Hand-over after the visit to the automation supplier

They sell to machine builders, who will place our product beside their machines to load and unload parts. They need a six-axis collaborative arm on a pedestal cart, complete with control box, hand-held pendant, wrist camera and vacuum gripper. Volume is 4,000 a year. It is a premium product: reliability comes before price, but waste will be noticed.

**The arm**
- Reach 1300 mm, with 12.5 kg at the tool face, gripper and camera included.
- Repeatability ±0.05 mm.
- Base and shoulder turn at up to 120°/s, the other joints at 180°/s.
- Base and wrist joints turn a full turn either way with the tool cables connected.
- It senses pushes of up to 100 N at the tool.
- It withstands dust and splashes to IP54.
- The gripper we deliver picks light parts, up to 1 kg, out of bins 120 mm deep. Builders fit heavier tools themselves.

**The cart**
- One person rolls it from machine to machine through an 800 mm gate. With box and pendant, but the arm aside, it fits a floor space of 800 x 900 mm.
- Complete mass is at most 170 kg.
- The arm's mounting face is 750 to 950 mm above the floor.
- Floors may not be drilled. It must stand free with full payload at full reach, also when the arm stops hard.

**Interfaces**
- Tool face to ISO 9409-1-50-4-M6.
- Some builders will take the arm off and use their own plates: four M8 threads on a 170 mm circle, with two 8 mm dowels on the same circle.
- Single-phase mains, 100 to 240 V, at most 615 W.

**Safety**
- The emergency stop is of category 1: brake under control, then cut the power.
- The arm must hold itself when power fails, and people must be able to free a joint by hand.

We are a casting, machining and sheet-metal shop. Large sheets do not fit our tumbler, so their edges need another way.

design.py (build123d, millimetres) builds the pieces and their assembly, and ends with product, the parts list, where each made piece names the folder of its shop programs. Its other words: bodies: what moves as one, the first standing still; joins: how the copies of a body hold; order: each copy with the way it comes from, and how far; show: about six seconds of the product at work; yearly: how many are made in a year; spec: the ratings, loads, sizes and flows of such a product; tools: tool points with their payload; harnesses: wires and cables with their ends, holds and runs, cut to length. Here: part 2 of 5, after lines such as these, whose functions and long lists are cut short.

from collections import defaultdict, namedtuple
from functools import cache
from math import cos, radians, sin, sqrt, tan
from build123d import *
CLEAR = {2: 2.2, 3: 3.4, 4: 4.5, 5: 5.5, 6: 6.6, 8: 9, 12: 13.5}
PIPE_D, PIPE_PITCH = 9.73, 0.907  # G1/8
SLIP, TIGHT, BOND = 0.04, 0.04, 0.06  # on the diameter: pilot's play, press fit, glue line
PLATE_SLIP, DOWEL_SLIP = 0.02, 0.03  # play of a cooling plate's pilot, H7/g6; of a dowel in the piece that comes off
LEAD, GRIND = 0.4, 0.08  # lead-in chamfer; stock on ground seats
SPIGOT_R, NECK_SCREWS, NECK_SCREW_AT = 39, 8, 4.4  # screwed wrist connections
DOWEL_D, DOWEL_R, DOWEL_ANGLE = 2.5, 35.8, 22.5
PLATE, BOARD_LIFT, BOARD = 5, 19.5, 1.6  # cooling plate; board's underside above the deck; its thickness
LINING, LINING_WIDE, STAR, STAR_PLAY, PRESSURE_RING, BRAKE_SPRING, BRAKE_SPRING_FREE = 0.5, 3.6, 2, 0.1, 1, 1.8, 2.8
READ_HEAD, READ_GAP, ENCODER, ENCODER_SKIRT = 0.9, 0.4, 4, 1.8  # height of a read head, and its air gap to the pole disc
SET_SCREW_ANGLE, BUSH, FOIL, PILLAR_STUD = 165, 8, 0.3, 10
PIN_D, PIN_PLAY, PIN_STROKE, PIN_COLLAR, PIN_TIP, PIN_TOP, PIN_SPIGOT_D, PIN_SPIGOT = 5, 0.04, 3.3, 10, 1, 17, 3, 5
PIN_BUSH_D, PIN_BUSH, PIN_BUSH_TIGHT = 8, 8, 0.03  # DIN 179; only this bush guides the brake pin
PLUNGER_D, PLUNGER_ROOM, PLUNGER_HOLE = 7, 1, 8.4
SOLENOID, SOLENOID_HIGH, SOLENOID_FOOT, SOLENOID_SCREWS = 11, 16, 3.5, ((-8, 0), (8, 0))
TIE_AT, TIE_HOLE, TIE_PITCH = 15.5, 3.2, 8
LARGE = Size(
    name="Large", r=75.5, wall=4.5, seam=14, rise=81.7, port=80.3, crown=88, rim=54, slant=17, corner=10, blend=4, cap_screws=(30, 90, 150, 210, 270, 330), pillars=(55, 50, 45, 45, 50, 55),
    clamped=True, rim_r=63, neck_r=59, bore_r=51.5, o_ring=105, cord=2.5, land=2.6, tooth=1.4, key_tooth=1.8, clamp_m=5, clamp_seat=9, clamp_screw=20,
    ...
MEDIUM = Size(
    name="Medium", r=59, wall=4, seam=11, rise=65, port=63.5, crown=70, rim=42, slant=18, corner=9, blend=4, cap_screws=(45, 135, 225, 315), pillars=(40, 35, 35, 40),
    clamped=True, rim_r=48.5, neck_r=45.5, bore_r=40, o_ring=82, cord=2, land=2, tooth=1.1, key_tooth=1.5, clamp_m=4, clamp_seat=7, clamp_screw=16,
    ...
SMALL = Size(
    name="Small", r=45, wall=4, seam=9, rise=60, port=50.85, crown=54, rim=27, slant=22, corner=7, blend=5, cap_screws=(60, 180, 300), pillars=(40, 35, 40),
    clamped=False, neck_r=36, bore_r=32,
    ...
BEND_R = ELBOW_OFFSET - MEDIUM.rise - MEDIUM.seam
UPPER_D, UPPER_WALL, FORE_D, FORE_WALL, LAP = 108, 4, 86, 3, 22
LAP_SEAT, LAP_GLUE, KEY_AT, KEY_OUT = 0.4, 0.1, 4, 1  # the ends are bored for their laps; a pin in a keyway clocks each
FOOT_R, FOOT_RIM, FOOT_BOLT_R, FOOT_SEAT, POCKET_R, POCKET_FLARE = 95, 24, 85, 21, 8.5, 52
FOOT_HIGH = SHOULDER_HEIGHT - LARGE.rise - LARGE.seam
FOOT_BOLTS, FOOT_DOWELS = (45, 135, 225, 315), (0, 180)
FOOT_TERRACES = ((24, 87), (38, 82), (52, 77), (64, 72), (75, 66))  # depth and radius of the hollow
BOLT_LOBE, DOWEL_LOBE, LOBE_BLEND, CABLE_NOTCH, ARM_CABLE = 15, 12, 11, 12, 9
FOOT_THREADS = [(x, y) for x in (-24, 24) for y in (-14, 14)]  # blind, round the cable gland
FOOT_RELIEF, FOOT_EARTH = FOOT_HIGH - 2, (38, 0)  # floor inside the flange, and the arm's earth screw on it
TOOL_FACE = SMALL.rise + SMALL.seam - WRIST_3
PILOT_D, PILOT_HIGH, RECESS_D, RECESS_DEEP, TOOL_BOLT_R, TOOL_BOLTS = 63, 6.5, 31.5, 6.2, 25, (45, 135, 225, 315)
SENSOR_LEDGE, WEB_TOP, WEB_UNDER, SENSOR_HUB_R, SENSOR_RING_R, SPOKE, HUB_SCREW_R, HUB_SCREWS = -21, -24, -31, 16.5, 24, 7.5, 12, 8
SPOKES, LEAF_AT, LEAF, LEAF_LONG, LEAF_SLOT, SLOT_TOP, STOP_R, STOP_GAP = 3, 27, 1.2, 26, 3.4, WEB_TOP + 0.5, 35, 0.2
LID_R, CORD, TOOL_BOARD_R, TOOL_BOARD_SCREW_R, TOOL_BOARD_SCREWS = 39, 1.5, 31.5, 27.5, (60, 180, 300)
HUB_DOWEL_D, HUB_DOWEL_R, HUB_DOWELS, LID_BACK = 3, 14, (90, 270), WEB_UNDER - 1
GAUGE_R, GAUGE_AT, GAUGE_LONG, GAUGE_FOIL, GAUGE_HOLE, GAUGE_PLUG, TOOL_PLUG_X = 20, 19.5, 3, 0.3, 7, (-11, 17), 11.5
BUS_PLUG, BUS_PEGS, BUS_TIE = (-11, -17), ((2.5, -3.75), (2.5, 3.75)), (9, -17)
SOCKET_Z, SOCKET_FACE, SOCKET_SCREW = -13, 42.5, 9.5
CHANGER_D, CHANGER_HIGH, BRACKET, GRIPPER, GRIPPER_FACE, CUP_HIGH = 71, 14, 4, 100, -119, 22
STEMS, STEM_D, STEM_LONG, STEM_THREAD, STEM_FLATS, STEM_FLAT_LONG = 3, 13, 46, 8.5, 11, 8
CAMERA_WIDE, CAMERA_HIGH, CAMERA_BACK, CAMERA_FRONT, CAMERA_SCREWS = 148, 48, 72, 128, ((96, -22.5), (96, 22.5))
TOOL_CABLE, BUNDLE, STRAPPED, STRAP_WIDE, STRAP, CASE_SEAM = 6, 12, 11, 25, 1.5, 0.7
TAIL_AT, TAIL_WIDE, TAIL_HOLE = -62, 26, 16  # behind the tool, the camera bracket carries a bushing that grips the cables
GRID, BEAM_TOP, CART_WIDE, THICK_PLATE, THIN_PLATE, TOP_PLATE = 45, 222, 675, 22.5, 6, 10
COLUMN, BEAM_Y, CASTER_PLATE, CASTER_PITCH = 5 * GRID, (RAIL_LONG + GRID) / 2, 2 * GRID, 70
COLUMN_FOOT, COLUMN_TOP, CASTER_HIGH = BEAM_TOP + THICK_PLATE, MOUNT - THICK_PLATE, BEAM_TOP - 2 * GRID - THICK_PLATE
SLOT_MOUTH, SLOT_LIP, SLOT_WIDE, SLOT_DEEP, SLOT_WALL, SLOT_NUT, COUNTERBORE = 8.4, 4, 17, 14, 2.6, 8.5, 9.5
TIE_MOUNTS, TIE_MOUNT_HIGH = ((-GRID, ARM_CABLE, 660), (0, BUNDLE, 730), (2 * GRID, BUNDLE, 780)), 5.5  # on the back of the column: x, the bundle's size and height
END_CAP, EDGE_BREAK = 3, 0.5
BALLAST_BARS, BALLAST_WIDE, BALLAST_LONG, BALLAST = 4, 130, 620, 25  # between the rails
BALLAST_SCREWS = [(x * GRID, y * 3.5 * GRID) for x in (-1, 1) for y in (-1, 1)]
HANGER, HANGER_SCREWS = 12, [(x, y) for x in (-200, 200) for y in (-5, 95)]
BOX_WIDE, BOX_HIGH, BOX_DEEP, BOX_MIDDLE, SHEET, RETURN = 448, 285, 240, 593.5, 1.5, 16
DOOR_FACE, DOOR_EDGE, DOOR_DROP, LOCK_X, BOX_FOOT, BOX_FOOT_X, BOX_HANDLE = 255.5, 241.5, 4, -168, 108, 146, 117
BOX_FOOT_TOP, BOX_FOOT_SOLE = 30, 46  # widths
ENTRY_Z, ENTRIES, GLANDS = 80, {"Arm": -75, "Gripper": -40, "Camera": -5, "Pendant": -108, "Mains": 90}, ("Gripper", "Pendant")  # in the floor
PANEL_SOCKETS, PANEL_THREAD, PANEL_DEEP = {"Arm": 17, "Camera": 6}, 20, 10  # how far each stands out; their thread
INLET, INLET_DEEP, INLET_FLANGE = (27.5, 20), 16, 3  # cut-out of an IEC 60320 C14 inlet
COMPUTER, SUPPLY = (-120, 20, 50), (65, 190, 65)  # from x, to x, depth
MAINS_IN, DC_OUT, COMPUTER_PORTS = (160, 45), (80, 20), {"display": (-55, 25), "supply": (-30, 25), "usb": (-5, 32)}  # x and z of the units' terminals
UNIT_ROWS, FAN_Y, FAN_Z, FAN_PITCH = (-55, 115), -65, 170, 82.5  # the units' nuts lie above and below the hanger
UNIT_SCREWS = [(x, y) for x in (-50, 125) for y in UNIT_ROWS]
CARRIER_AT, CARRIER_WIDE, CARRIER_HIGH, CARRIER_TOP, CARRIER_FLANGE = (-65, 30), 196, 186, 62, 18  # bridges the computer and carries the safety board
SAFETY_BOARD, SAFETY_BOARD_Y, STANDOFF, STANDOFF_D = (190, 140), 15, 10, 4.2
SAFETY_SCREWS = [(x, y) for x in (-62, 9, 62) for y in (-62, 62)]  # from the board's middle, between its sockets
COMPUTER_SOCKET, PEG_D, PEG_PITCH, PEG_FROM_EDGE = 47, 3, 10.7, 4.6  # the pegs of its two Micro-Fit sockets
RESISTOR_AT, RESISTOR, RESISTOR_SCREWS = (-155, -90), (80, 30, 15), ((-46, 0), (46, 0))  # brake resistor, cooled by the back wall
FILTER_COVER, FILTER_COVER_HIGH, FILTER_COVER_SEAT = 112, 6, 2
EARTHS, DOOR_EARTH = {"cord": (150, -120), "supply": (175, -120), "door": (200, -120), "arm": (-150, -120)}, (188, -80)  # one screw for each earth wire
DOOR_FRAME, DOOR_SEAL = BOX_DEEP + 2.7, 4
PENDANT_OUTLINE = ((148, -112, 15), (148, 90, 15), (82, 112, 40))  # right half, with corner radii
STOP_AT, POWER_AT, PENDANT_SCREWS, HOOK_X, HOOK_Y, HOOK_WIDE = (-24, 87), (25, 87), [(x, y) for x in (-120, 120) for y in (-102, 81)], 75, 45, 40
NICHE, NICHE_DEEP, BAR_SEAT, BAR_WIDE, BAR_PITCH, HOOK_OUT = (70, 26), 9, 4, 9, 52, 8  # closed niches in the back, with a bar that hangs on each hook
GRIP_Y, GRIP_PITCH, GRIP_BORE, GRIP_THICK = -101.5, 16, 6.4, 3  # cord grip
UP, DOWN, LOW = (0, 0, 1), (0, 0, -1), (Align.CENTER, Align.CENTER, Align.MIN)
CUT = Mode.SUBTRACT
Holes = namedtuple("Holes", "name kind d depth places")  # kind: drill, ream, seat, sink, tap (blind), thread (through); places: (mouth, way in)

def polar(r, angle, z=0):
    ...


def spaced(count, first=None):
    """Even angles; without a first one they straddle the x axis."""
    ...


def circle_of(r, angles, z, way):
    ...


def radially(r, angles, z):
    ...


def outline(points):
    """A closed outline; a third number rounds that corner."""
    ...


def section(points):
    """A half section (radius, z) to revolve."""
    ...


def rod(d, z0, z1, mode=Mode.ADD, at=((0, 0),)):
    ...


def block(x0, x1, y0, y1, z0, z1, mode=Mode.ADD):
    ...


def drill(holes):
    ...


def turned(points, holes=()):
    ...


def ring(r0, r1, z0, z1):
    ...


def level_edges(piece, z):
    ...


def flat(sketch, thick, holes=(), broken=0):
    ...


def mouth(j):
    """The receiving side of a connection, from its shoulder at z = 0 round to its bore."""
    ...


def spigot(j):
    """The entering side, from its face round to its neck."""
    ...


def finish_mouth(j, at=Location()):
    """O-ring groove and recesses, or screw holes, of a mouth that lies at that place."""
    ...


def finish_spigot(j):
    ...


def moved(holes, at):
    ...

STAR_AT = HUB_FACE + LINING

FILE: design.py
def set_screw_hole(j):
    return Holes("set screw", "thread", 2, (j.disc_d - j.tube_d) / 2 + 0.2, radially(j.disc_d / 2, [0], ENCODER / 2))


@cache
def make_output_encoder_ring(j):
    """Its set screw sets the gap to the read heads, and frees the board."""
    bore = (j.track_d + PLATE_SLIP) / 2
    return turned([(bore + 0.25, 0), (j.disc_d / 2, 0), (j.disc_d / 2, ENCODER), (bore, ENCODER), (bore, 0.25)], [set_screw_hole(j)])


@cache
def make_shaft_seal(shaft, d, wide):
    """Its lip points down, to the grease; drawn as it runs on its shaft"""
    r0, r1 = shaft / 2, d / 2 + 0.1
    return turned([(r0 + 0.5, wide), (r1, wide), (r1, 0), (r1 - 0.9, 0), (r1 - 0.9, wide - 1), (r0 + 1.1, wide - 1), (r0 + 0.8, 0), (r0 + 0.02, 0), (r0 + 0.02, 0.6)])


@cache
def make_lip_seal(j):
    """Its lip is drawn as it runs on the flange, 1 mm wider than it is moulded"""
    z0, z1 = 0.5, 0.5 + j.seal_w
    return turned([(j.neck_r + 0.6, z0), (j.gear_r + 0.15, z0), (j.gear_r + 0.15, z1), (j.gear_r - 1.5, z1), (j.gear_r - 1.5, z0 + 1.5), (j.neck_r + 1.6, z0 + 1.5),
                   (j.neck_r + 1.6, z1), (j.neck_r + 0.03, z1), (j.neck_r + 0.03, z1 - 1)])


@cache
def make_brake_solenoid():
    """Screwed to the board by two feet; z = 0 on the deck."""
    with BuildPart() as piece:
        foot, reach = BOARD_LIFT + BOARD, SOLENOID_SCREWS[1][0] + 2.5
        block(-SOLENOID / 2, SOLENOID / 2, -SOLENOID / 2, SOLENOID / 2, foot, foot + SOLENOID_HIGH)
        block(-reach, reach, -2.5, 2.5, foot, foot + SOLENOID_FOOT)
        rod(2, foot, foot + SOLENOID_FOOT, CUT, SOLENOID_SCREWS)
        rod(PIN_D + PLUNGER_ROOM, foot, foot + SOLENOID_HIGH, CUT)
        rod(PLUNGER_D + PLUNGER_ROOM, foot + 4, foot + 10 + PIN_STROKE, CUT)
    return piece.part


@cache
def make_brake_plunger():
    """Drawn lifted: its spring pushes the pin's collar between the star's arms when the power goes. Its knob frees the joint by hand."""
    with BuildPart() as piece:
        core, knob = (BOARD_LIFT + BOARD + PIN_STROKE + z for z in (4, SOLENOID_HIGH + 0.5))
        rod(PIN_D, PIN_TOP, knob)
        rod(PLUNGER_D, core, core + 6)
        rod(PLUNGER_D + 1, knob, knob + 1.5)
        rod(PIN_SPIGOT_D, PIN_TOP, PIN_TOP + PIN_SPIGOT + 1, CUT)
    return piece.part


COLLAR_AT = STAR_AT - 0.3 + PIN_STROKE


def brake_pin_section(stock=0):
    """The collar meets the star 1.4 mm above the bush. The spigot is bonded into the plunger, which pushes on the shoulder under it."""
    r, spigot, top, end = (PIN_D - PIN_PLAY) / 2, (PIN_SPIGOT_D - BOND) / 2, COLLAR_AT + STAR + 0.6, PIN_TOP + PIN_SPIGOT
    return [(0, PIN_TIP), (r - LEAD, PIN_TIP), (r + stock, PIN_TIP + LEAD + stock), (r + stock, COLLAR_AT, 0.4), (PIN_COLLAR / 2, COLLAR_AT), (PIN_COLLAR / 2, top),
            (PIN_D / 2, top, 0.4), (PIN_D / 2, PIN_TOP), (spigot, PIN_TOP), (spigot, end - 0.3), (spigot - 0.3, end), (0, end)]


@cache
def make_brake_pin():
    return turned(brake_pin_section())


@cache
def make_brake_pin_bush():
    r0, r1 = PIN_D / 2, (PIN_BUSH_D + PIN_BUSH_TIGHT) / 2
    return turned([(r0, 0), (r1 - 0.15, 0), (r1, 0.3), (r1, PIN_BUSH), (r0 + LEAD, PIN_BUSH), (r0, PIN_BUSH - LEAD)])


@cache
def make_pillar(long, stud=PILLAR_STUD):
    with BuildPart() as piece:
        with BuildSketch():
            RegularPolygon(2.75, 6, major_radius=False, rotation=30)
        extrude(amount=long)
        rod(3, -stud, 0)
        rod(3, long - pillar_thread(long), long, CUT)
    return piece.part


def pillar_thread(long):
    return min(8, long - 2)


# ================================================================ foot, tubes and elbow bend
def foot_section():
    j = LARGE
    return [(0, 0), (FOOT_R - 0.5, 0), (FOOT_R, 0.5), (FOOT_R, FOOT_RIM, 30), (j.r, FOOT_HIGH - 6, 25), (j.r, FOOT_HIGH), *[(r, FOOT_HIGH + z) for r, z in mouth(j)],
            (j.bore_r, FOOT_RELIEF), (0, FOOT_RELIEF)]


def foot_hollow(r):
    """One terrace of the hollow, which leaves lobes for bolts and dowels."""
    with BuildSketch() as sketch:
        with Locations(Rot(0, 0, 45)):
            Circle(r)
        for lobe, angles in ((BOLT_LOBE, FOOT_BOLTS), (DOWEL_LOBE, FOOT_DOWELS)):
            with Locations(*[Pos(polar(FOOT_BOLT_R, a)) * Rot(0, 0, a) for a in angles]):
                Circle(lobe, mode=CUT)
        if r > FOOT_BOLT_R - BOLT_LOBE:
            fillet(sketch.vertices(), LOBE_BLEND)
    return sketch.sketch


def bolt_pocket(beyond=5):
    apex, far = FOOT_BOLT_R - POCKET_R / sin(radians(POCKET_FLARE)), FOOT_R + beyond
    wide = (far - apex) * tan(radians(POCKET_FLARE))
    return outline([(apex, 0, POCKET_R), (far, -wide), (far, wide)])


def dowel_slot():
    with BuildSketch() as sketch:
        with Locations(polar(FOOT_BOLT_R, FOOT_DOWELS[1])):
            SlotOverall(10, 8 + DOWEL_SLIP)
    return sketch.sketch


def foot_holes():
    ceiling, bolts = FOOT_TERRACES[-1][0], circle_of(FOOT_BOLT_R, FOOT_BOLTS, 0, UP)
    return [Holes("bolts", "drill", 8.5, FOOT_SEAT, bolts), Holes("bolts", "sink", 9.7, 0, bolts),
            Holes("dowel", "ream", 8 + DOWEL_SLIP, 9, circle_of(FOOT_BOLT_R, FOOT_DOWELS[:1], 0, UP)),
            Holes("cable gland", "thread", 16, FOOT_RELIEF - ceiling, [((0, 0, ceiling), UP)]),
            Holes("earth screw", "thread", 4, FOOT_RELIEF - ceiling, [((*FOOT_EARTH, ceiling), UP)]), Holes("spare threads", "tap", 4, 4, through(FOOT_THREADS, ceiling, UP))]


@cache
def make_foot():
    with BuildPart() as piece:
        revolve(section(foot_section()), Axis.Z)
        for deep, r in FOOT_TERRACES:
            extrude(foot_hollow(r), deep, dir=UP, mode=CUT)
        for angle in FOOT_BOLTS:
            extrude(Pos(0, 0, FOOT_SEAT) * Rot(0, 0, angle) * bolt_pocket(), FOOT_HIGH, dir=UP, mode=CUT)
        block(-CABLE_NOTCH / 2, CABLE_NOTCH / 2, FOOT_R - 15, FOOT_R, 0, CABLE_NOTCH, CUT)
        extrude(dowel_slot(), 9, mode=CUT)
        drill(foot_holes())
        finish_mouth(LARGE, Pos(0, 0, FOOT_HIGH))
    return piece.part


def flare_section(f):
    j, r, seat = f.size, f.tube_d / 2, f.tube_d / 2 - f.tube_wall + LAP_SEAT - LAP_GLUE
    face, bore, waist = spigot(j)[0][1], seat - 3, f.long - 4.5
    inside = [(bore, waist - 3), (j.bore_r, f.rim + 4), (j.bore_r, face)] if bore < j.bore_r else [(bore, f.long), (min(j.bore_r, SPIGOT_R - 10) if not j.clamped else j.bore_r, f.rim)]
    inside += [] if bore < j.bore_r else [(inside[-1][0], face)]
    return [*spigot(j), *([(j.neck_r, 0)] if j.clamped else []), (j.r, 0), (j.r, f.rim, 4), (r, waist, 8), (r, f.long), (seat, f.long), (seat, f.long + LAP - 1),
            (seat - 0.5, f.long + LAP), (bore, f.long + LAP), *inside]


def key_hole(f):
    return Holes("key", "ream", DOWEL_D, 3.5, radially(f.tube_d / 2 - f.tube_wall + LAP_SEAT - LAP_GLUE, [0], f.long + KEY_AT))


def link_tube_section(f, long):
    r, bore, seat, lap = f.tube_d / 2, f.tube_d / 2 - f.tube_wall, f.tube_d / 2 - f.tube_wall + LAP_SEAT, LAP + 1
    return [(seat, 0), (r, 0), (r, long), (seat, long), (seat, long - lap), (bore, long - lap), (bore, lap), (seat, lap)]


def keyways(f, long, keys):
    """Angle, radius of the floor, from and to."""
    floor, deep = f.tube_d / 2 - f.tube_wall + LAP_SEAT + KEY_OUT, KEY_AT + DOWEL_D
    return [(keys[0], floor, 0, deep), (keys[1], floor, long - deep, long)]


@cache
def link_tube(f, long, keys):
    with BuildPart() as piece:
        revolve(section(link_tube_section(f, long)), Axis.Z)
        for angle, floor, z0, z1 in keyways(f, long, keys):
            with Locations(Rot(0, 0, angle) * Pos(floor / 2, 0, z0)):
                Box(floor, DOWEL_D + DOWEL_SLIP, z1 - z0, align=LOW, mode=CUT)
    return piece.part


@cache
def flare(f):
    """A flared tube end, bonded into its tube."""
    with BuildPart() as piece:
        revolve(section(flare_section(f)), Axis.Z)
        finish_spigot(f.size)
        drill([key_hole(f)])
    return piece.part


BEND_MOUTHS = (Location(), Plane((BEND_R, 0, -BEND_R), x_dir=UP, z_dir=(1, 0, 0)).location)


@cache
def bend_body(r, inset=0):
    """A quarter torus between the two mouths."""
    with BuildPart() as piece:
        with BuildSketch():
            Circle(r)
        revolve(axis=Axis((BEND_R, 0, 0), (0, -1, 0)), revolution_arc=90)
        if inset:
            block(-BEND_R, BEND_R - inset, -BEND_R, BEND_R, -2 * BEND_R, -inset, Mode.INTERSECT)
    return piece.part


@cache
def bend_room(stock=0):
    j = MEDIUM
    with BuildPart() as piece:
        add(bend_body(j.port_r - 3.5, j.wall))
        with Locations(*[at * Pos(0, 0, -j.wall) for at in BEND_MOUTHS]):
            Cylinder(j.bore_r - stock, j.wall + 30, align=LOW)
    return piece.part


@cache
def make_elbow_bend():
    j = MEDIUM
    with BuildPart() as piece:
        add(bend_body(j.port_r))
        add(bend_room(), mode=CUT)
        for at in BEND_MOUTHS:
            add(at * turned([(j.neck_r, -1), *mouth(j), (j.bore_r, -1)]))
            finish_mouth(j, at)
    return piece.part


# ================================================================ force sensor and tool flange
def sensor_section():
    """Past a tilting moment of 55 N m, at 300 MPa in the spokes, the tool flange's rim comes to bear on a land"""
    j, end, land = SMALL, TOOL_FACE + PILOT_HIGH, LID_BACK + STOP_GAP
    return [(0, WEB_UNDER), (STOP_R, WEB_UNDER), (STOP_R, land), (LID_R + 0.25, land), (LID_R + 0.25, end + 0.8), (LID_R + 0.6, end), (j.r - 4, end), (j.r, end + 2.5), (j.r, 0), *mouth(j),
            (j.bore_r, SENSOR_LEDGE), (SENSOR_RING_R, SENSOR_LEDGE), (SENSOR_RING_R, WEB_TOP), (0, WEB_TOP)]


def sensor_windows():
    """Three windows leave the spokes that carry the strain gauges"""
    with BuildSketch() as sketch:
        Circle(SENSOR_RING_R - 0.5)
        with PolarLocations(LEAF_AT / 2, SPOKES):
            Rectangle(LEAF_AT, LEAF_LONG)
            Rectangle(LEAF_AT, SPOKE, mode=CUT)
        Circle(SENSOR_HUB_R, mode=CUT)
        fillet(sketch.vertices(), 2.2)
    return sketch.sketch


def sensor_slots():
    """Each spoke ends on a thin leaf, which gives way along the spoke: a side force then bends the other two"""
    with BuildSketch() as sketch:
        with PolarLocations(LEAF_AT + LEAF + LEAF_SLOT / 2, SPOKES):
            SlotOverall(LEAF_LONG, LEAF_SLOT, rotation=90)
    return sketch.sketch


def sensor_bays():
    """Gaps in the board's ledge, over the leaves"""
    with BuildSketch() as sketch:
        with PolarLocations(LEAF_AT, SPOKES):
            Rectangle(LEAF_AT, LEAF_LONG + 7)
        Circle(SMALL.bore_r - 0.3, mode=Mode.INTERSECT)
        fillet([v for v in sketch.vertices() if abs(v.Y) > 0.01], 3.2)
    return sketch.sketch


SOCKET_PLACE = Plane((SOCKET_FACE, 0, SOCKET_Z), x_dir=(0, 1, 0), z_dir=(1, 0, 0)).location


def socket_pad(grow=0):
    with BuildSketch() as sketch:
        SlotOverall(28 + grow, 13 + grow)
    return sketch.sketch


def sensor_holes():
    return [Holes("hub screws", "drill", CLEAR[4], WEB_TOP - WEB_UNDER, circle_of(HUB_SCREW_R, spaced(HUB_SCREWS), WEB_TOP, DOWN)),
            Holes("hub pilot", "ream", 10, WEB_TOP - WEB_UNDER, [((0, 0, WEB_TOP), DOWN)]),
            Holes("hub dowels", "ream", HUB_DOWEL_D + DOWEL_SLIP, WEB_TOP - WEB_UNDER, circle_of(HUB_DOWEL_R, HUB_DOWELS, WEB_TOP, DOWN)),
            Holes("board screws", "tap", 3, 5.5, circle_of(TOOL_BOARD_SCREW_R, TOOL_BOARD_SCREWS, SENSOR_LEDGE, DOWN))]


def socket_holes():
    return moved([Holes("tool socket", "drill", 9, 12, [((0, 0, 0), DOWN)]), Holes("socket screws", "tap", 3, 6, [((x, 0, 0), DOWN) for x in (-SOCKET_SCREW, SOCKET_SCREW)])], SOCKET_PLACE)


@cache
def make_sensor_body():
    with BuildPart() as piece:
        revolve(section(sensor_section()), Axis.Z)
        extrude(Pos(0, 0, WEB_UNDER) * sensor_windows(), WEB_TOP - WEB_UNDER, dir=UP, mode=CUT)
        extrude(Pos(0, 0, WEB_UNDER) * sensor_slots(), SLOT_TOP - WEB_UNDER, dir=UP, mode=CUT)
        extrude(Pos(0, 0, WEB_TOP) * sensor_bays(), SENSOR_LEDGE - WEB_TOP, dir=UP, mode=CUT)
        extrude(SOCKET_PLACE * socket_pad(0.4), 5, mode=CUT)
        drill(sensor_holes() + socket_holes())
        finish_mouth(SMALL)
    return piece.part


LID_GROOVE = WEB_UNDER - 5.5


def tool_flange_section():
    end, pilot = TOOL_FACE + PILOT_HIGH, PILOT_D / 2 - SLIP / 2
    return [(0, TOOL_FACE + RECESS_DEEP), (RECESS_D / 2, TOOL_FACE + RECESS_DEEP), (RECESS_D / 2, TOOL_FACE + 0.5), (RECESS_D / 2 + 0.5, TOOL_FACE), (pilot - 0.5, TOOL_FACE),
            (pilot, TOOL_FACE + 0.5), (pilot, end), (LID_R, end), (LID_R, LID_GROOVE - 1), (LID_R - 1, LID_GROOVE - 1), (LID_R - 1, LID_GROOVE + 1), (LID_R, LID_GROOVE + 1),
            (LID_R, LID_BACK), (SENSOR_HUB_R, LID_BACK), (SENSOR_HUB_R, WEB_UNDER), (5 - SLIP / 2, WEB_UNDER), (5 - SLIP / 2, WEB_UNDER + 2.6), (4.6, WEB_UNDER + 3), (0, WEB_UNDER + 3)]


def tool_flange_holes():
    return [Holes("tool screws", "tap", 6, 9.5, circle_of(TOOL_BOLT_R, TOOL_BOLTS, TOOL_FACE, UP)), Holes("tool dowel", "ream", 6, 6.2, circle_of(TOOL_BOLT_R, [0], TOOL_FACE, UP)),
            Holes("tool screws and dowel", "sink", 7, 0, circle_of(TOOL_BOLT_R, (0, *TOOL_BOLTS), TOOL_FACE, UP)),
            Holes("hub screws", "tap", 4, 6.2, circle_of(HUB_SCREW_R, spaced(HUB_SCREWS), WEB_UNDER, DOWN)),
            Holes("hub dowels", "ream", HUB_DOWEL_D, 5, circle_of(HUB_DOWEL_R, HUB_DOWELS, WEB_UNDER, DOWN))]


@cache
def make_tool_flange():
    return turned(tool_flange_section(), tool_flange_holes())


def tool_board_outline():
    with BuildSketch() as sketch:
        Circle(TOOL_BOARD_R)
        with Locations(*[polar(TOOL_BOARD_SCREW_R, a) for a in TOOL_BOARD_SCREWS]):
            Circle(1.6, mode=CUT)
        with Locations((0, GAUGE_R)):
            Circle(GAUGE_HOLE / 2, mode=CUT)
        with Locations(BUS_TIE), GridLocations(0, TIE_PITCH, 1, 2):
            Circle(TIE_HOLE / 2, mode=CUT)
    return sketch.sketch


@cache
def make_strain_gauges():
    """One foil, bonded round the root of each spoke, which carries two half bridges: top against underside, and flank against flank.
    100 N gives 0.06 to 0.085 mV/V in any direction, the wrist's 54 N m 1.1 to 2.1. Two more on the tab read zero and temperature"""
    with BuildPart() as piece:
        with BuildSketch(Plane.XY.offset(WEB_TOP)):
            Circle(GAUGE_AT + GAUGE_LONG / 2)
            Circle(GAUGE_AT, mode=CUT)
            with Locations((0, GAUGE_R - 1)):
                Rectangle(GAUGE_HOLE, GAUGE_HOLE)
        extrude(amount=GAUGE_FOIL)
        with Locations((0, 0, (WEB_TOP + WEB_UNDER) / 2)), PolarLocations(GAUGE_AT, SPOKES):
            for foil, mode in ((GAUGE_FOIL, Mode.ADD), (0, CUT)):
                Box(GAUGE_LONG + 0.4, SPOKE + 2 * foil, WEB_TOP - WEB_UNDER + 2 * foil, mode=mode)
    return piece.part


@cache
def make_tool_socket():
    """M8 eight-pin socket under its dust cap."""
    with BuildPart() as piece:
        extrude(socket_pad(), 4)
        fillet(piece.edges().group_by(Axis.Z)[-1], 1)
        rod(8.8, -11, 0)
        rod(10, 4, 10)
        rod(CLEAR[3], 0, 4, CUT, [(-SOCKET_SCREW, 0), (SOCKET_SCREW, 0)])
    return piece.part


# ================================================================ tooling
def camera_bracket_outline():
    with BuildSketch() as sketch:
        Circle(CHANGER_D / 2)
        add(outline([(0, -CHANGER_D / 2), (CAMERA_FRONT - 14, -CHANGER_D / 2, 8), (CAMERA_FRONT - 14, CHANGER_D / 2, 8), (0, CHANGER_D / 2)]))
        with Locations((TAIL_AT / 2, 0)):
            SlotCenterToCenter(-TAIL_AT, TAIL_WIDE)
        fillet([v for v in sketch.vertices() if -CHANGER_D / 2 < v.X < -1], 8)
        for d, spots in ((CLEAR[6], [polar(TOOL_BOLT_R, a) for a in (0, *TOOL_BOLTS)]), (CLEAR[4], CAMERA_SCREWS), (RECESS_D + 0.5, [(0, 0)]),
                         (TAIL_HOLE, [(TAIL_AT, 0)])):
            with Locations(*spots):
                Circle(d / 2, mode=CUT)
    return sketch.sketch


@cache
def make_tool_cable_bushing():
    """z = 0 on the camera bracket; it is drawn closed"""
    r = TAIL_HOLE / 2 + 0.05
    return turned([(BUNDLE / 2, 3, 1), (r + 2, 3, 1), (r + 2, 0), (r, 0), (r, -BRACKET), (r - 0.6, -BRACKET - 3), (BUNDLE / 2, -BRACKET - 3)])


CHANGER_FACE = -BRACKET - CHANGER_HIGH


@cache
def make_quick_changer():
    pilot, screws = RECESS_D / 2 - SLIP / 2, circle_of(TOOL_BOLT_R, TOOL_BOLTS, CHANGER_FACE, UP)
    with BuildPart() as piece:
        revolve(section([(0, CHANGER_FACE + 8), (16.5, CHANGER_FACE + 8), (16.5, CHANGER_FACE + 5), (16, CHANGER_FACE + 5), (16, CHANGER_FACE), (CHANGER_D / 2, CHANGER_FACE, 1),
                         (CHANGER_D / 2, -BRACKET), (pilot, -BRACKET), (pilot, 2.5), (pilot - 0.5, 3), (0, 3)]), Axis.Z)
        drill([Holes("", "drill", CLEAR[6], CHANGER_HIGH, screws), Holes("", "seat", 11, CHANGER_HIGH - 4, screws)])
        with BuildSketch(Plane.XY.offset(-BRACKET)):  # the pilot centres it; the dowel only clocks it, in a radial slot
            with Locations((TOOL_BOLT_R, 0)):
                SlotCenterToCenter(2, 6 + DOWEL_SLIP)
        extrude(amount=-7.5, mode=CUT)
    return piece.part

@cache
def make_gripper():
    with BuildPart() as piece:
        for z, wide, corner in ((CHANGER_FACE - 8, GRIPPER - 8, 10), (CHANGER_FACE - 12, GRIPPER, 12), (-70, GRIPPER, 12), (-84, GRIPPER - 12, 8), (GRIPPER_FACE + 6, GRIPPER - 12, 8)):
            with BuildSketch(Plane.XY.offset(z)):
                RectangleRounded(wide, wide, corner)
        loft(ruled=True)
        with BuildSketch(Plane.XY.offset(GRIPPER_FACE)):
            RectangleRounded(GRIPPER - 14, GRIPPER - 14, 7)
        extrude(amount=6)
        with BuildSketch(Plane.XY.offset(GRIPPER_FACE)):  # plugs in the unused ports
            with GridLocations(60, 30, 2, 3):
                RegularPolygon(7, 6)
        extrude(amount=-3.5)
        with BuildSketch(Plane.XY.offset(GRIPPER_FACE)):  # heads of the four screws in its face
            with GridLocations(GRIPPER - 24, GRIPPER - 24, 2, 2):
                Circle(2.75)
                RegularPolygon(1.4, 6, mode=CUT)
        extrude(amount=-2)
        for z, wide, corner in ((CHANGER_FACE - 14, GRIPPER, 12), (GRIPPER_FACE + 12, GRIPPER - 12, 8)):  # seams of its case
            with BuildSketch(Plane.XY.offset(z)):
                Rectangle(wide + 2, wide + 2)
                RectangleRounded(wide - 2 * CASE_SEAM, wide - 2 * CASE_SEAM, corner - CASE_SEAM, mode=CUT)
            extrude(amount=CASE_SEAM, mode=CUT)
        revolve(section([(0, CHANGER_FACE - 8), (CHANGER_D / 2, CHANGER_FACE - 8), (CHANGER_D / 2, CHANGER_FACE), (15.95, CHANGER_FACE), (15.95, CHANGER_FACE + 5),
                         (16.4, CHANGER_FACE + 5), (15.6, CHANGER_FACE + 7.5), (0, CHANGER_FACE + 7.5)]), Axis.Z)
        rod(PIPE_D, GRIPPER_FACE, GRIPPER_FACE + 10, CUT)
    return piece.part


@cache
def make_release_button():
    with BuildPart() as piece:
        with BuildSketch(Plane.XZ.offset(-CHANGER_D / 2)):
            with Locations((0, CHANGER_FACE - 3.5)):
                SlotOverall(24, 9)
        extrude(amount=-22)
    return piece.part


def stem_section():
    """One of three like pipes, G1/8 at both ends; z = 0 on its shoulder."""
    return [(2, 7), (PIPE_D / 2 - 0.7, 7), (PIPE_D / 2, 6.3), (PIPE_D / 2, 2), (4.2, 2), (4.2, 0), (STEM_D / 2 - LEAD, 0), (STEM_D / 2, -LEAD), (STEM_D / 2, -STEM_LONG), (PIPE_D / 2, -STEM_LONG),
            (PIPE_D / 2, STEM_THREAD - STEM_LONG), (4.4, STEM_THREAD - STEM_LONG), (4.4, STEM_THREAD + 2.5 - STEM_LONG), (2, STEM_THREAD + 3.9 - STEM_LONG)]


@cache
def make_suction_stem():
    with BuildPart() as piece:
        revolve(section(stem_section()), Axis.Z)
        with BuildSketch():  # spanner flats
            with PolarLocations(STEM_D / 2, 2):
                Rectangle(STEM_D - STEM_FLATS, STEM_D)
        extrude(amount=-STEM_FLAT_LONG, mode=CUT)
    return piece.part


@cache
def make_suction_cup():
    with BuildPart() as piece:
        revolve(section([(1.5, 5), (PIPE_D / 2, 5), (PIPE_D / 2, 0), (6.5, 0), (6.5, 5 - CUP_HIGH), (12.5, 1 - CUP_HIGH), (12.5, -CUP_HIGH), (11, -CUP_HIGH), (6, 2 - CUP_HIGH), (1.5, 2 - CUP_HIGH)]), Axis.Z)
        with BuildSketch():
            RegularPolygon(7, 6, major_radius=False)
            Circle(1.5, mode=CUT)
        extrude(amount=-4.5)
    return piece.part


CAMERA_PLANE = Plane((CAMERA_FRONT, 0, -BRACKET - CAMERA_HIGH / 2), x_dir=(0, 1, 0), z_dir=(1, 0, 0))


@cache
def make_camera():
    with BuildPart() as piece:
        with BuildSketch(CAMERA_PLANE):
            SlotOverall(CAMERA_WIDE, CAMERA_HIGH)
        extrude(amount=CAMERA_BACK - CAMERA_FRONT)
        fillet(piece.edges().group_by(Axis.X)[-1] + piece.edges().group_by(Axis.X)[0], 5)
        for inset, wide, high in ((0, 104, 22), (-4, 92, 11)):
            with BuildSketch(CAMERA_PLANE.offset(inset)):
                SlotOverall(wide, high)
        loft(mode=CUT)
        with BuildSketch(CAMERA_PLANE):  # seam round its face plate
            SlotOverall(CAMERA_WIDE - 14, CAMERA_HIGH - 14)
            SlotOverall(CAMERA_WIDE - 14 - 2 * CASE_SEAM, CAMERA_HIGH - 14 - 2 * CASE_SEAM, mode=CUT)
        extrude(amount=-CASE_SEAM, mode=CUT)
        rod(4, -BRACKET - 8, -BRACKET, CUT, CAMERA_SCREWS)
    return piece.part


@cache
def make_camera_window():
    with BuildPart() as piece:
        with BuildSketch(CAMERA_PLANE.offset(-4)):
            SlotOverall(92, 11)
        extrude(amount=1)
    return piece.part


@cache
def make_strap(tube_d):
    """Wrapped round the tube and the bundle of the two cables, which it squeezes."""
    with BuildPart() as piece:
        with BuildSketch():
            for grow, mode in ((STRAP, Mode.ADD), (0, CUT)):
                big, small, apart = tube_d / 2 + grow, STRAPPED / 2 + grow, (tube_d + STRAPPED) / 2
                c = (big - small) / apart
                s = sqrt(1 - c * c)
                Circle(big, mode=mode)
                with Locations((apart, 0)):
                    Circle(small, mode=mode)
                Polygon((big * c, -big * s), (apart + small * c, -small * s), (apart + small * c, small * s), (big * c, big * s), align=None, mode=mode)
        extrude(amount=STRAP_WIDE / 2, both=True)
    return piece.part


@cache
def make_housing_saddle():
    """Its foot follows the base housing's barrel; a cable tie passes under its saddle"""
    with BuildPart() as piece:
        with Locations((0, -LARGE.r, 0)):
            Cylinder(LARGE.r + 2, 20)
        block(-12, 12, -5, 5, -10, 10, Mode.INTERSECT)
        block(-4.5, 4.5, 0, TIE_MOUNT_HIGH, -6, 6)
        block(-5, 5, 2, TIE_MOUNT_HIGH - 1.6, -2.7, 2.7, CUT)
        with Locations((0, -LARGE.r, 0)):
            Cylinder(LARGE.r, 20, mode=CUT)
    return piece.part


# ================================================================ cart
def slot_places(nx, ny):
    """Each T-slot of an extrusion, y pointing out of its mouth."""
    return [Rot(0, 0, turn) * Pos((k - (along - 1) / 2) * GRID, across * GRID / 2) for turn, along, across in ((0, nx, ny), (90, ny, nx), (180, nx, ny), (270, ny, nx)) for k in range(along)]


def t_slot(grow=0):
    side = [(SLOT_WIDE / 2 + grow, -SLOT_LIP + grow), (SLOT_WIDE / 2 + grow, -7.5 - 0.4 * grow), (4.5 + 0.4 * grow, -SLOT_DEEP - grow)]
    side = side if grow else [(SLOT_MOUTH / 2 + 1.5, 0.5), (SLOT_MOUTH / 2, -1), (SLOT_MOUTH / 2, -SLOT_LIP), *side]
    return outline([(-x, y) for x, y in side] + side[::-1])


COLUMN_SCREWS = [(x, y) for x in (-2 * GRID, 2 * GRID) for y in (-2 * GRID, 2 * GRID)]


@cache
def extrusion_section(nx, ny):
    """A hollow slotted section."""
    with BuildSketch() as sketch:
        RectangleRounded(nx * GRID, ny * GRID, 3)
        RectangleRounded(nx * GRID - 2 * SLOT_LIP, ny * GRID - 2 * SLOT_LIP, 1.5, mode=CUT)
        add([at * t_slot(SLOT_WALL) for at in slot_places(nx, ny)])
        inner = 2 * SLOT_DEEP
        with BuildSketch(mode=Mode.PRIVATE) as core:
            Rectangle(nx * GRID - inner, ny * GRID - inner)
            Rectangle(nx * GRID - inner - 2 * SLOT_WALL, ny * GRID - inner - 2 * SLOT_WALL, mode=CUT)
        add(core.sketch)
        if nx == ny:
            with Locations(*COLUMN_SCREWS):
                RectangleRounded(20, 20, 2)
                Circle(3.4, mode=CUT)
        add([at * t_slot() for at in slot_places(nx, ny)], mode=CUT)
    return sketch.sketch


def column_holes():
    return [Holes("plate screws", "thread", 8, 20, [((x, y, z), way) for x, y in COLUMN_SCREWS for z, way in ((0, UP), (COLUMN_TOP - COLUMN_FOOT, DOWN))])]


def plate_outline(wide, deep, corner):
    with BuildSketch() as sketch:
        RectangleRounded(wide, deep, corner)
    return sketch.sketch


def through(spots, z, way=DOWN):
    return [((x, y, z), way) for x, y in spots]


def counterbored(name, spots, z, way):
    """For M8 x 25 socket screws in a thick plate."""
    return [Holes(name, "drill", CLEAR[8], THICK_PLATE, through(spots, z, way)), Holes(name, "seat", 14, COUNTERBORE, through(spots, z, way))]


def top_plate_holes():
    return [Holes("column screws", "drill", CLEAR[8], TOP_PLATE, through(COLUMN_SCREWS, TOP_PLATE)), Holes("column screws", "sink", 18.2, 0, through(COLUMN_SCREWS, TOP_PLATE)),
            Holes("arm bolts", "tap", 8, 16, circle_of(FOOT_BOLT_R, FOOT_BOLTS, THICK_PLATE, DOWN)), Holes("dowels", "ream", 8, 12, circle_of(FOOT_BOLT_R, FOOT_DOWELS, THICK_PLATE, DOWN))]


@cache
def make_top_plate():
    with BuildPart() as piece:
        add(flat(plate_outline(COLUMN, COLUMN, 3), TOP_PLATE, broken=EDGE_BREAK))
        rod(2 * FOOT_R, TOP_PLATE, THICK_PLATE)
        chamfer(level_edges(piece, THICK_PLATE), EDGE_BREAK)
        drill(top_plate_holes())
    return piece.part


BOTTOM_PLATE_LONG, RAIL_SCREWS = 9 * GRID, [(x * GRID, y * GRID) for x in (-2, 2) for y in (-4, -3, 3, 4)]
CASTER_PLATE_SCREWS, CASTER_SCREWS = [(x * GRID / 2, -GRID / 2) for x in (-1, 1)], [(x * CASTER_PITCH / 2, y * CASTER_PITCH / 2) for x in (-1, 1) for y in (-1, 1)]
GUSSET_SCREWS = [(0, 0), (GRID, 0), (0, GRID), (0, 2 * GRID)]  # from where the two beams' slots cross
HEAD_SCREWS = [(x * GRID, y * GRID / 2) for x in range(-2, 3) for y in (-1, 1)]
HANGER_BOLTS = [(x * GRID, y) for x in (-2, 2) for y in (20, 20 + GRID)]


def bottom_plate_holes():
    ballast = Holes("ballast screws", "thread", 12, THICK_PLATE, through(BALLAST_SCREWS, 0, UP))
    return counterbored("rail screws", RAIL_SCREWS, THICK_PLATE, DOWN) + counterbored("column screws", COLUMN_SCREWS, 0, UP) + [ballast]


def ballast_holes():
    return [Holes("ballast screws", "drill", CLEAR[12], BALLAST, through(BALLAST_SCREWS, BALLAST))]


def caster_plate_holes():
    return counterbored("beam screws", CASTER_PLATE_SCREWS, 0, UP) + [Holes("caster screws", "tap", 8, 16.5, through(CASTER_SCREWS, 0, UP))]


def pierced(sketch, d, spots):
    with BuildSketch() as result:
        add(sketch)
        with Locations(*spots):
            Circle(d / 2, mode=CUT)
    return result.sketch


def gusset_outline():
    near, far = GRID / 2, 2.5 * GRID
    return pierced(outline([(-near, -near, 3), (far, -near, 3), (far, near / 2, 3), (near, far, 3), (-near, far, 3)]), CLEAR[8], GUSSET_SCREWS)


def deck_plate_outline():
    """Covers the frame from a cross beam to the bottom plate; y = 0 on the beam's slot."""
    side = [(4.5 * GRID, -GRID / 2, 3), (4.5 * GRID, GRID / 4, 3), (COLUMN / 2, 2 * GRID, 3), (COLUMN / 2, BEAM_Y - BOTTOM_PLATE_LONG / 2 - 0.5, 3)]
    return pierced(outline(side + [(-x, y, r) for x, y, r in side[::-1]]), CLEAR[8], [(s * (2 * GRID + x), y) for s in (-1, 1) for x, y in GUSSET_SCREWS])


@cache
def make_end_cap():
    with BuildPart() as piece:
        extrude(plate_outline(GRID, 2 * GRID, 3), END_CAP)
        fillet(piece.edges().group_by(Axis.Z)[-1], 1.5)
        with BuildSketch():  # plug, tight in the extrusion's core
            Rectangle(*[n * GRID - 2 * (SLOT_DEEP + SLOT_WALL) + 0.1 for n in (1, 2)])
        extrude(amount=-8)
    return piece.part


def head_plate_outline():
    return pierced(plate_outline(COLUMN, 2 * GRID, 3), CLEAR[8], HEAD_SCREWS)


def hanger_outline():
    """A cross plate with an ear behind each upper corner of the box."""
    side = [(BOX_WIDE / 2, -25, 4), (BOX_WIDE / 2, BOX_HIGH / 2 + 7, 4), (BOX_WIDE / 2 - 40, BOX_HIGH / 2 + 7, 4), (BOX_WIDE / 2 - 40, 108, 8)]
    return outline(side + [(-x, y, r) for x, y, r in side[::-1]])


def hanger_holes():
    return [Holes("column screws", "drill", CLEAR[8], HANGER, through(HANGER_BOLTS, HANGER)), Holes("column screws", "sink", 18.2, 0, through(HANGER_BOLTS, HANGER)),
            Holes("box screws", "thread", 6, HANGER, through(HANGER_SCREWS, HANGER))]


@cache
def make_slot_nut():
    """Two M8 threads along x; z = 0 on the extrusion's face."""
    with BuildPart() as piece:
        side = [(8.2, -SLOT_LIP), (8.2, -7.3), (5.1, -SLOT_LIP - SLOT_NUT)]
        extrude(Plane.YZ * outline(side + [(-y, z) for y, z in side[::-1]]), GRID / 2 + 10, both=True)
        rod(8, -SLOT_DEEP, 0, CUT, [(-GRID / 2, 0), (GRID / 2, 0)])
    return piece.part


@cache
def make_tie_mount():
    """Grips the lips of a T-slot that runs along z; a cable tie passes under its saddle"""
    with BuildPart() as piece:
        side = [(4.5, TIE_MOUNT_HIGH), (4.5, 2), (9, 2), (9, 0), (SLOT_MOUTH / 2, 0), (SLOT_MOUTH / 2, -SLOT_LIP), (SLOT_MOUTH / 2 + 0.6, -SLOT_LIP), (3.5, -7), (2.8, -7), (2.8, 0)]
        extrude(outline([(-x, y) for x, y in side] + side[::-1]), 6, both=True)
        block(-5, 5, 2, TIE_MOUNT_HIGH - 1.6, -2.7, 2.7, CUT)
    return piece.part


PAD_Y, WHEEL_PLACE = -8, Pos(0, 50, 33) * Rot(0, 90, 0)


@cache
def make_caster_frame():
    """Levelling caster, let down on its pad; the wheel trails along y."""
    with BuildPart() as piece:
        with BuildSketch(Plane.XY.offset(16)):
            with Locations((0, PAD_Y + 20)):
                SlotCenterToCenter(36, 84, rotation=90)
        extrude(amount=CASTER_HIGH - 25)
        fillet(piece.edges().group_by(Axis.Z)[0] + piece.edges().group_by(Axis.Z)[-1], 4)
        rod(72, CASTER_HIGH - 10, CASTER_HIGH - 4)
        extrude(Pos(0, 0, CASTER_HIGH - 4) * pierced(plate_outline(CASTER_PLATE - 2, CASTER_PLATE - 2, 8), CLEAR[8], CASTER_SCREWS), 4)
        with BuildSketch(Plane.XZ.offset(-20)):
            with Locations((0, 69)):
                RectangleRounded(62, 32, 6)
        extrude(amount=80, mode=CUT)  # window of the thumbwheel
        block(-16, 16, 20, 80, 0, 66, CUT)  # room of the wheel
        rod(16, 0, CASTER_HIGH - 4, CUT, CASTER_SCREWS)  # way for the key
        rod(12, 0, 85, CUT, [(0, PAD_Y)])
        with Locations(WHEEL_PLACE):
            Cylinder(4, 40, mode=CUT)
    return piece.part


@cache
def make_caster_pad():
    with BuildPart() as piece:
        rod(58, 0, 14, at=[(0, PAD_Y)])
        fillet(piece.edges().filter_by(GeomType.CIRCLE), 3)
        rod(12, 14, 74, at=[(0, PAD_Y)])
        rod(8, 74, 85, at=[(0, PAD_Y)])
    return piece.part


@cache
def make_caster_thumbwheel():
    with BuildPart() as piece:
        rod(50, 74, 85, at=[(0, PAD_Y)])
        rod(8, 74, 85, CUT, [(x, y + PAD_Y) for x, y, _ in (polar(26, a) for a in spaced(12))])
        rod(8, 74, 85, CUT, [(0, PAD_Y)])
    return piece.part


@cache
def make_caster_wheel():
    with BuildPart() as piece:
        with Locations(WHEEL_PLACE):
            Cylinder(29, 32)
            fillet(piece.edges().filter_by(GeomType.CIRCLE), 4)
            Cylinder(4, 40)
    return piece.part


@cache
def make_cart_handle():
    with BuildPart() as piece:
        side = [(2 * GRID + 10, 0), (2 * GRID + 10, 8, 4), (72, 54, 14), (-72, 54, 14), (-2 * GRID - 10, 8, 4), (-2 * GRID - 10, 0), (-74, 0), (-62, 38, 8), (62, 38, 8), (74, 0)]
        extrude(section(side), 13, both=True)
        fillet([e for e in piece.edges() if abs(e.center().Y) > 12 and e.center().Z > 0.1], 3)
        rod(CLEAR[8], 0, 60, CUT, [(-2 * GRID, 0), (2 * GRID, 0)])
        rod(14, 7, 60, CUT, [(-2 * GRID, 0), (2 * GRID, 0)])
    return piece.part


# ================================================================ control box
Fold = namedtuple("Fold", "plane path wide thick base")  # the sheet's middle line in a plane, and which straight stays flat
MID = SHEET / 2
SHELL_FOLD = Fold(Plane.YZ, [(SHEET - BOX_HIGH / 2, MID), (BOX_HIGH / 2 - MID, MID), (BOX_HIGH / 2 - MID, BOX_DEEP - MID), (BOX_HIGH / 2 - RETURN, BOX_DEEP - MID)], BOX_WIDE - 2 * SHEET, SHEET, 0)
FLOOR_FOLD = Fold(Plane.YZ, [(MID - BOX_HIGH / 2, 0), (MID - BOX_HIGH / 2, BOX_DEEP - MID), (RETURN - BOX_HIGH / 2, BOX_DEEP - MID)], BOX_WIDE - 2 * SHEET, SHEET, 0)
SIDE_FOLD = Fold(Plane.XZ, [(BOX_WIDE / 2 - MID, 0), (BOX_WIDE / 2 - MID, BOX_DEEP - MID), (BOX_WIDE / 2 - RETURN, BOX_DEEP - MID)], BOX_HIGH, SHEET, 0)
DOOR_HIGH = BOX_HIGH - 2 * DOOR_DROP
DOOR_FOLDS = [Fold(plane, [(MID - long / 2, DOOR_EDGE), (MID - long / 2, DOOR_FACE - MID), (long / 2 - MID, DOOR_FACE - MID), (long / 2 - MID, DOOR_EDGE)], wide - 4 * SHEET - 1, SHEET, 1)
              for plane, long, wide in ((Plane.XZ, BOX_WIDE, DOOR_HIGH), (Plane.YZ, DOOR_HIGH, BOX_WIDE))]
BOX_FOOT_FOLD = Fold(Plane.YZ, [(-1, 4), (-1, 22), (1 - BOX_FOOT, 22), (1 - BOX_FOOT, BOX_DEEP - 22), (-1, BOX_DEEP - 22), (-1, BOX_DEEP - 4)], BOX_FOOT_SOLE, 2, 2)
CARRIER_SIDE = [(CARRIER_WIDE / 2, CARRIER_TOP - MID), (CARRIER_WIDE / 2, SHEET + MID), (CARRIER_WIDE / 2 + CARRIER_FLANGE, SHEET + MID)]
CARRIER_FOLD = Fold(Plane.XZ, [(-x, z) for x, z in CARRIER_SIDE[::-1]] + CARRIER_SIDE, CARRIER_HIGH, SHEET, 2)
HOOK_FOLD = Fold(Plane.YZ, [(-32, MID), (-MID, MID), (-MID, HOOK_OUT), (8, HOOK_OUT)], HOOK_WIDE, SHEET, 0)


def folded(fold):
    with BuildSketch() as sketch:
        with BuildLine() as line:
            FilletPolyline(*fold.path, radius=1.5 * fold.thick)
        trace(line.line, fold.thick)
    extrude(fold.plane * sketch.sketch, fold.wide / 2, both=True)


HANDLE_SCREWS = [(x * BOX_HANDLE / 2, BOX_HIGH / 2, BOX_DEEP / 2) for x in (-1, 1)]
CARRIER_SCREWS = [(s * (CARRIER_WIDE / 2 + 10), y - CARRIER_AT[1]) for s in (-1, 1) for y in UNIT_ROWS]
STANDOFFS = [(x, y + SAFETY_BOARD_Y) for x, y in SAFETY_SCREWS]
WALL_NUTS = [*UNIT_SCREWS, *EARTHS.values(), *[(at[0] + x, at[1] + y) for at, spots in ((CARRIER_AT, CARRIER_SCREWS), (RESISTOR_AT, RESISTOR_SCREWS)) for x, y in spots]]


@cache
def make_box_shell():
    with BuildPart() as piece:
        folded(SHELL_FOLD)
        drill([Holes("hanger", "drill", CLEAR[6], SHEET, through(HANGER_SCREWS, 0, UP)), Holes("clinch nuts", "drill", 5.4, SHEET, through(WALL_NUTS, 0, UP)),
               Holes("handle", "drill", CLEAR[6], SHEET, [(p, (0, -1, 0)) for p in HANDLE_SCREWS])])
    return piece.part


@cache
def make_box_floor():
    with BuildPart() as piece:
        folded(FLOOR_FOLD)
        with BuildSketch(Plane.XZ.offset(BOX_HIGH / 2)):
            for names, thread in ((GLANDS, 16), (PANEL_SOCKETS, PANEL_THREAD)):
                with Locations(*[(ENTRIES[name], ENTRY_Z) for name in names]):
                    Circle(thread / 2 + 0.2)
            with Locations((ENTRIES["Mains"], ENTRY_Z)):
                Rectangle(*INLET)
        extrude(amount=-SHEET, mode=CUT)
    return piece.part


FAN_SCREWS = [(y * FAN_PITCH / 2, z * FAN_PITCH / 2) for y in (-1, 1) for z in (-1, 1)]


@cache
def make_box_side():
    """Right or, turned over, left."""
    with BuildPart() as piece:
        folded(SIDE_FOLD)
        for y in (-BOX_HIGH / 2, BOX_HIGH / 2 - RETURN - 0.3):
            block(0, BOX_WIDE, y, y + RETURN + 0.3, BOX_DEEP - 2 * SHEET - 1, BOX_DEEP, CUT)
        with BuildSketch(Plane.YZ.offset(BOX_WIDE / 2)):
            with Locations((FAN_Y, FAN_Z)), GridLocations(9, 0, 8, 1):
                SlotOverall(68, 4.5, rotation=90)
            with Locations((FAN_Y, FAN_Z)), Locations(*FAN_SCREWS):
                Circle(CLEAR[4] / 2)
        extrude(amount=-SHEET, mode=CUT)
    return piece.part


@cache
def make_box_door():
    with BuildPart() as piece:
        for fold in DOOR_FOLDS:
            folded(fold)
        rod(22.4, DOOR_EDGE, DOOR_FACE, CUT, [(LOCK_X, 0)])
    return piece.part


@cache
def make_box_foot():
    with BuildPart() as piece:
        folded(BOX_FOOT_FOLD)
        side = [(BOX_FOOT_SOLE / 2, -BOX_FOOT), (BOX_FOOT_SOLE / 2, 6 - BOX_FOOT), (BOX_FOOT_TOP / 2, -6), (BOX_FOOT_TOP / 2, 0)]  # straight through the bends
        extrude(outline(side + [(-x, y) for x, y in side[::-1]]), BOX_DEEP, dir=UP, mode=Mode.INTERSECT)
    return piece.part


@cache
def make_pendant_hook():
    with BuildPart() as piece:
        folded(HOOK_FOLD)
    return piece.part


def door_frame_outline():
    """Welded into the door; it carries the seal and the door's earth screw"""
    with BuildSketch() as sketch:
        RectangleRounded(BOX_WIDE - 2 * SHEET, DOOR_HIGH - 2 * SHEET, 1)
        with Locations((-12, 0)):
            RectangleRounded(BOX_WIDE - 72, DOOR_HIGH - 44, 6, mode=CUT)
        with Locations(DOOR_EARTH):
            Circle(2.7, mode=CUT)
    return sketch.sketch


@cache
def make_door_seal():
    """At its free thickness: the lock squeezes it by a third"""
    with BuildPart() as piece:
        with BuildSketch(Plane.XY.offset(DOOR_FRAME)):
            RectangleRounded(BOX_WIDE - 8, DOOR_HIGH - 4, 10)
            RectangleRounded(BOX_WIDE - 22, DOOR_HIGH - 18, 3, mode=CUT)
        extrude(amount=-DOOR_SEAL)
    return piece.part


HINGE_AT, HINGES, HINGE_LONG, HINGE_PIN = (BOX_WIDE / 2 + 5, BOX_DEEP - 3.5), (-90, 90), 50, 4
HINGE_PLAY = 0.6  # over the door's knuckle


@cache
def make_hinge_leaf(on_door):
    """Weld-on hinge; the door's knuckle lies between the two that hold the pin, so the door can't be lifted off"""
    with BuildPart() as piece:
        half = HINGE_LONG / 4 if on_door else HINGE_LONG / 2
        block(-5, -3, -half, half, 1 if on_door else -20, 15 if on_door else 0)
        with Locations(Rot(90, 0, 0)):
            Cylinder(4.5, 2 * half)
            Cylinder((HINGE_PIN + 0.1 * on_door) / 2, HINGE_LONG, mode=CUT)
        if not on_door:
            block(-5, 5, -half / 2, half / 2 + HINGE_PLAY, -5, 5, CUT)
    return piece.part


@cache
def make_lock_body():
    """Quarter-turn lock; z = 0 on the door's face."""
    return turned([(7.05, -12), (14, -12), (14, -SHEET), (11, -SHEET), (11, 4), (8.6, 4), (8.6, 2), (7.05, 2)])


@cache
def make_lock_cam():
    with BuildPart() as piece:
        behind = BOX_DEEP - SHEET - DOOR_FACE
        rod(14, behind - 3, 4)
        rod(17, 2, 4)
        rod(17, -14, -12)
        with BuildSketch(Plane.YZ):  # the tongue's two ramps draw the door onto its seal
            Polygon((-7, behind - 3), (7, behind - 3), (7, behind - 1.8), (2, behind), (-2, behind), (-7, behind - 1.8), align=None)
        extrude(amount=-BOX_WIDE / 2 - LOCK_X + 7)
        block(-5, 5, -1.5, 1.5, -2, 4, CUT)
    return piece.part


@cache
def make_box_handle():
    with BuildPart() as piece:
        with BuildLine(Plane.XZ) as bow:
            FilletPolyline((-BOX_HANDLE / 2, 0), (-BOX_HANDLE / 2, 43), (BOX_HANDLE / 2, 43), (BOX_HANDLE / 2, 0), radius=16)
        with BuildSketch():
            with Locations((-BOX_HANDLE / 2, 0)):
                RectangleRounded(14, 22, 5)
        sweep(path=bow.line)
        rod(6, 0, 13, CUT, [(-BOX_HANDLE / 2, 0), (BOX_HANDLE / 2, 0)])
    return piece.part


UNIT_LOW, UNIT_TOP, TERMINALS, LOCK_WASHER = -45, 105, 8, 0.5


@cache
def make_box_unit(x0, x1, deep):
    """Supply or computer in its case, with two lugs"""
    with BuildPart() as piece:
        block(x0, x1, UNIT_LOW + TERMINALS, UNIT_TOP, SHEET, deep)
        lugs = [(x, y) for x, y in UNIT_SCREWS if x0 < x < x1]
        block(lugs[0][0] - 20, lugs[0][0] + 20, lugs[0][1] - 7, lugs[1][1] + 7, SHEET, SHEET + 3)
        rod(CLEAR[4], 0, deep, CUT, lugs)
    return piece.part


def terminal_blocks(spots):
    """Sockets under a unit: x, z and width"""
    with BuildPart() as piece:
        xs, zs = [x + s * wide / 2 for x, _, wide in spots for s in (-1, 1)], [z + s * 8 for _, z, _ in spots for s in (-1, 1)]
        block(min(xs), max(xs), UNIT_LOW + TERMINALS - 2, UNIT_LOW + TERMINALS, min(zs), max(zs))
        for x, z, wide in spots:
            block(x - wide / 2, x + wide / 2, UNIT_LOW, UNIT_LOW + TERMINALS, z - 8, z + 8)
    return piece.part


@cache
def make_computer():
    """Fanless; its fins stand upright in the draught under the carrier"""
    x0, x1, deep = COMPUTER
    with BuildPart() as piece:
        add(make_box_unit(*COMPUTER))
        with Locations(((x0 + x1) / 2, 0, deep)), GridLocations(8, 0, 16, 1):
            Box(5, BOX_HIGH, 16, mode=CUT)
    return piece.part


@cache
def make_board_carrier():
    with BuildPart() as piece:
        folded(CARRIER_FOLD)
        rod(CLEAR[4], 0, 2 * SHEET, CUT, CARRIER_SCREWS)
        rod(STANDOFF_D, CARRIER_TOP - SHEET, CARRIER_TOP, CUT, STANDOFFS)
    return piece.part


def safety_board_outline():
    return pierced(plate_outline(*SAFETY_BOARD, 3), 3.2, SAFETY_SCREWS)


def make_safety_board():
    pegs = [COMPUTER_SOCKET, *[ENTRIES["Pendant"] - CARRIER_AT[0] + s * PEG_PITCH / 2 for s in (-1, 1)]]
    return flat(pierced(safety_board_outline(), PEG_D, [(x, PEG_FROM_EDGE - SAFETY_BOARD[1] / 2) for x in pegs]), BOARD)


@cache
def make_brake_resistor():
    """Wire-wound, in an aluminium case with two lugs"""
    long, wide, high = RESISTOR
    with BuildPart() as piece:
        Box(long, wide, high, align=LOW)
        chamfer(piece.edges().filter_by(Axis.X).group_by(Axis.Z)[-1], 2)
        extrude(pierced(plate_outline(long + 24, wide - 8, 3), CLEAR[4], RESISTOR_SCREWS), 3)
    return piece.part


def make_supply_terminals():
    return terminal_blocks([(*MAINS_IN, 24), (*DC_OUT, 18)])


def make_lock_washer(m):
    return turned(ring(m / 2 + 0.15, 0.75 * m + 1, 0, LOCK_WASHER))


@cache
def make_vent_unit(deep):
    """A 92 mm fan or filter frame"""
    with BuildPart() as piece:
        extrude(plate_outline(92, 92, 5), deep)
        with BuildSketch():
            Circle(43)
            Circle(16, mode=CUT)
            with PolarLocations(0, 3, 0, 180):
                Rectangle(92, 6, mode=CUT)
        extrude(amount=deep, mode=CUT)
        rod(4, 0, deep, CUT, FAN_SCREWS)
    return piece.part


@cache
def make_filter_cover():
    with BuildPart() as piece:
        extrude(plate_outline(FILTER_COVER, FILTER_COVER, 6), FILTER_COVER_HIGH)
        fillet(piece.edges().group_by(Axis.Z)[-1], 2)
        extrude(plate_outline(72, 72, 3), FILTER_COVER_HIGH - 2, mode=CUT)
        with BuildSketch():  # louvres
            with GridLocations(8, 0, 9, 1):
                SlotOverall(68, 4.5, rotation=90)
        extrude(amount=FILTER_COVER_HIGH, mode=CUT)
        rod(CLEAR[4], 0, FILTER_COVER_HIGH, CUT, FAN_SCREWS)
        rod(8.5, FILTER_COVER_SEAT, FILTER_COVER_HIGH, CUT, FAN_SCREWS)
    return piece.part


@cache
def make_arm_socket():
    """M23 receptacle; z = 0 on the panel's outside"""
    out = PANEL_SOCKETS["Arm"]
    return turned([(0, -PANEL_DEEP), (PANEL_THREAD / 2, -PANEL_DEEP), (PANEL_THREAD / 2, 0), (13, 0), (13, 3), (11.5, 3), (11.5, out), (9.5, out), (9.5, out - 1), (0, out - 1)])


@cache
def make_camera_socket():
    """USB type A receptacle in a round body"""
    with BuildPart() as piece:
        out = PANEL_SOCKETS["Camera"]
        rod(PANEL_THREAD, -PANEL_DEEP, 0)
        rod(PANEL_THREAD + 5, 0, out)
        block(-6.25, 6.25, -2.55, 2.55, out - 9, out, CUT)
    return piece.part


@cache
def make_mains_inlet():
    """IEC 60320 C14, with a barb on each long wall"""
    with BuildPart() as piece:
        wide, high = (size - 0.2 for size in INLET)
        extrude(plate_outline(wide + 4, high + 4, 2), INLET_FLANGE)
        extrude(plate_outline(wide, high, 1), INLET_DEEP, dir=DOWN)
        side = [(high / 2 + 0.5, -SHEET), (high / 2, -SHEET - 3)]
        extrude(Plane.YZ * outline(side + [(-y, z) for y, z in side[::-1]]), 4, both=True)
        mouth = [(12.25, -8.25, 1), (12.25, 3.5), (7.5, 8.25)]
        extrude(Pos(0, 0, INLET_FLANGE) * outline(mouth + [(-p[0], *p[1:]) for p in mouth[::-1]]), INLET_DEEP + 1, dir=DOWN, mode=CUT)
        with Locations((-7, -2, -INLET_DEEP), (0, 2, -INLET_DEEP), (7, -2, -INLET_DEEP)):
            Box(2, 4, INLET_DEEP - 1, align=LOW)
    return piece.part


# ================================================================ pendant
def pendant_outline(inset=0):
    with BuildSketch() as sketch:
        add(outline([*PENDANT_OUTLINE, *[(-x, y, r) for x, y, r in PENDANT_OUTLINE[::-1]]]))
        if inset:
            offset(amount=-inset)
    return sketch.sketch


@cache
def pendant_body(deep, wall=0):
    """A drafted tray from z = 0, upward or downward; with a wall, the room in it."""
    with BuildPart() as piece:
        extrude(pendant_outline(wall), deep - wall if deep > 0 else deep + wall, dir=UP)
        draft([f for f in piece.faces() if abs(f.normal_at().Z) < 0.5], Plane.XY, 2 if deep > 0 else -2)
        fillet(piece.edges().group_by(Axis.Z)[-1 if deep > 0 else 0], (3.5 if deep > 0 else 6) - wall)
    return piece.part


def pegs(spots, z0, z1, d0, d1, mode):
    with Locations(*[(x, y, z0) for x, y in spots]):
        Cone(d0 / 2, d1 / 2, z1 - z0, align=LOW, mode=mode)


BOOT_PLACE = Plane((0, PENDANT_OUTLINE[0][1], 0), z_dir=(0, -1, 0)).location
GRIP_SCREWS = [(s * GRIP_PITCH / 2, GRIP_Y) for s in (-1, 1)]
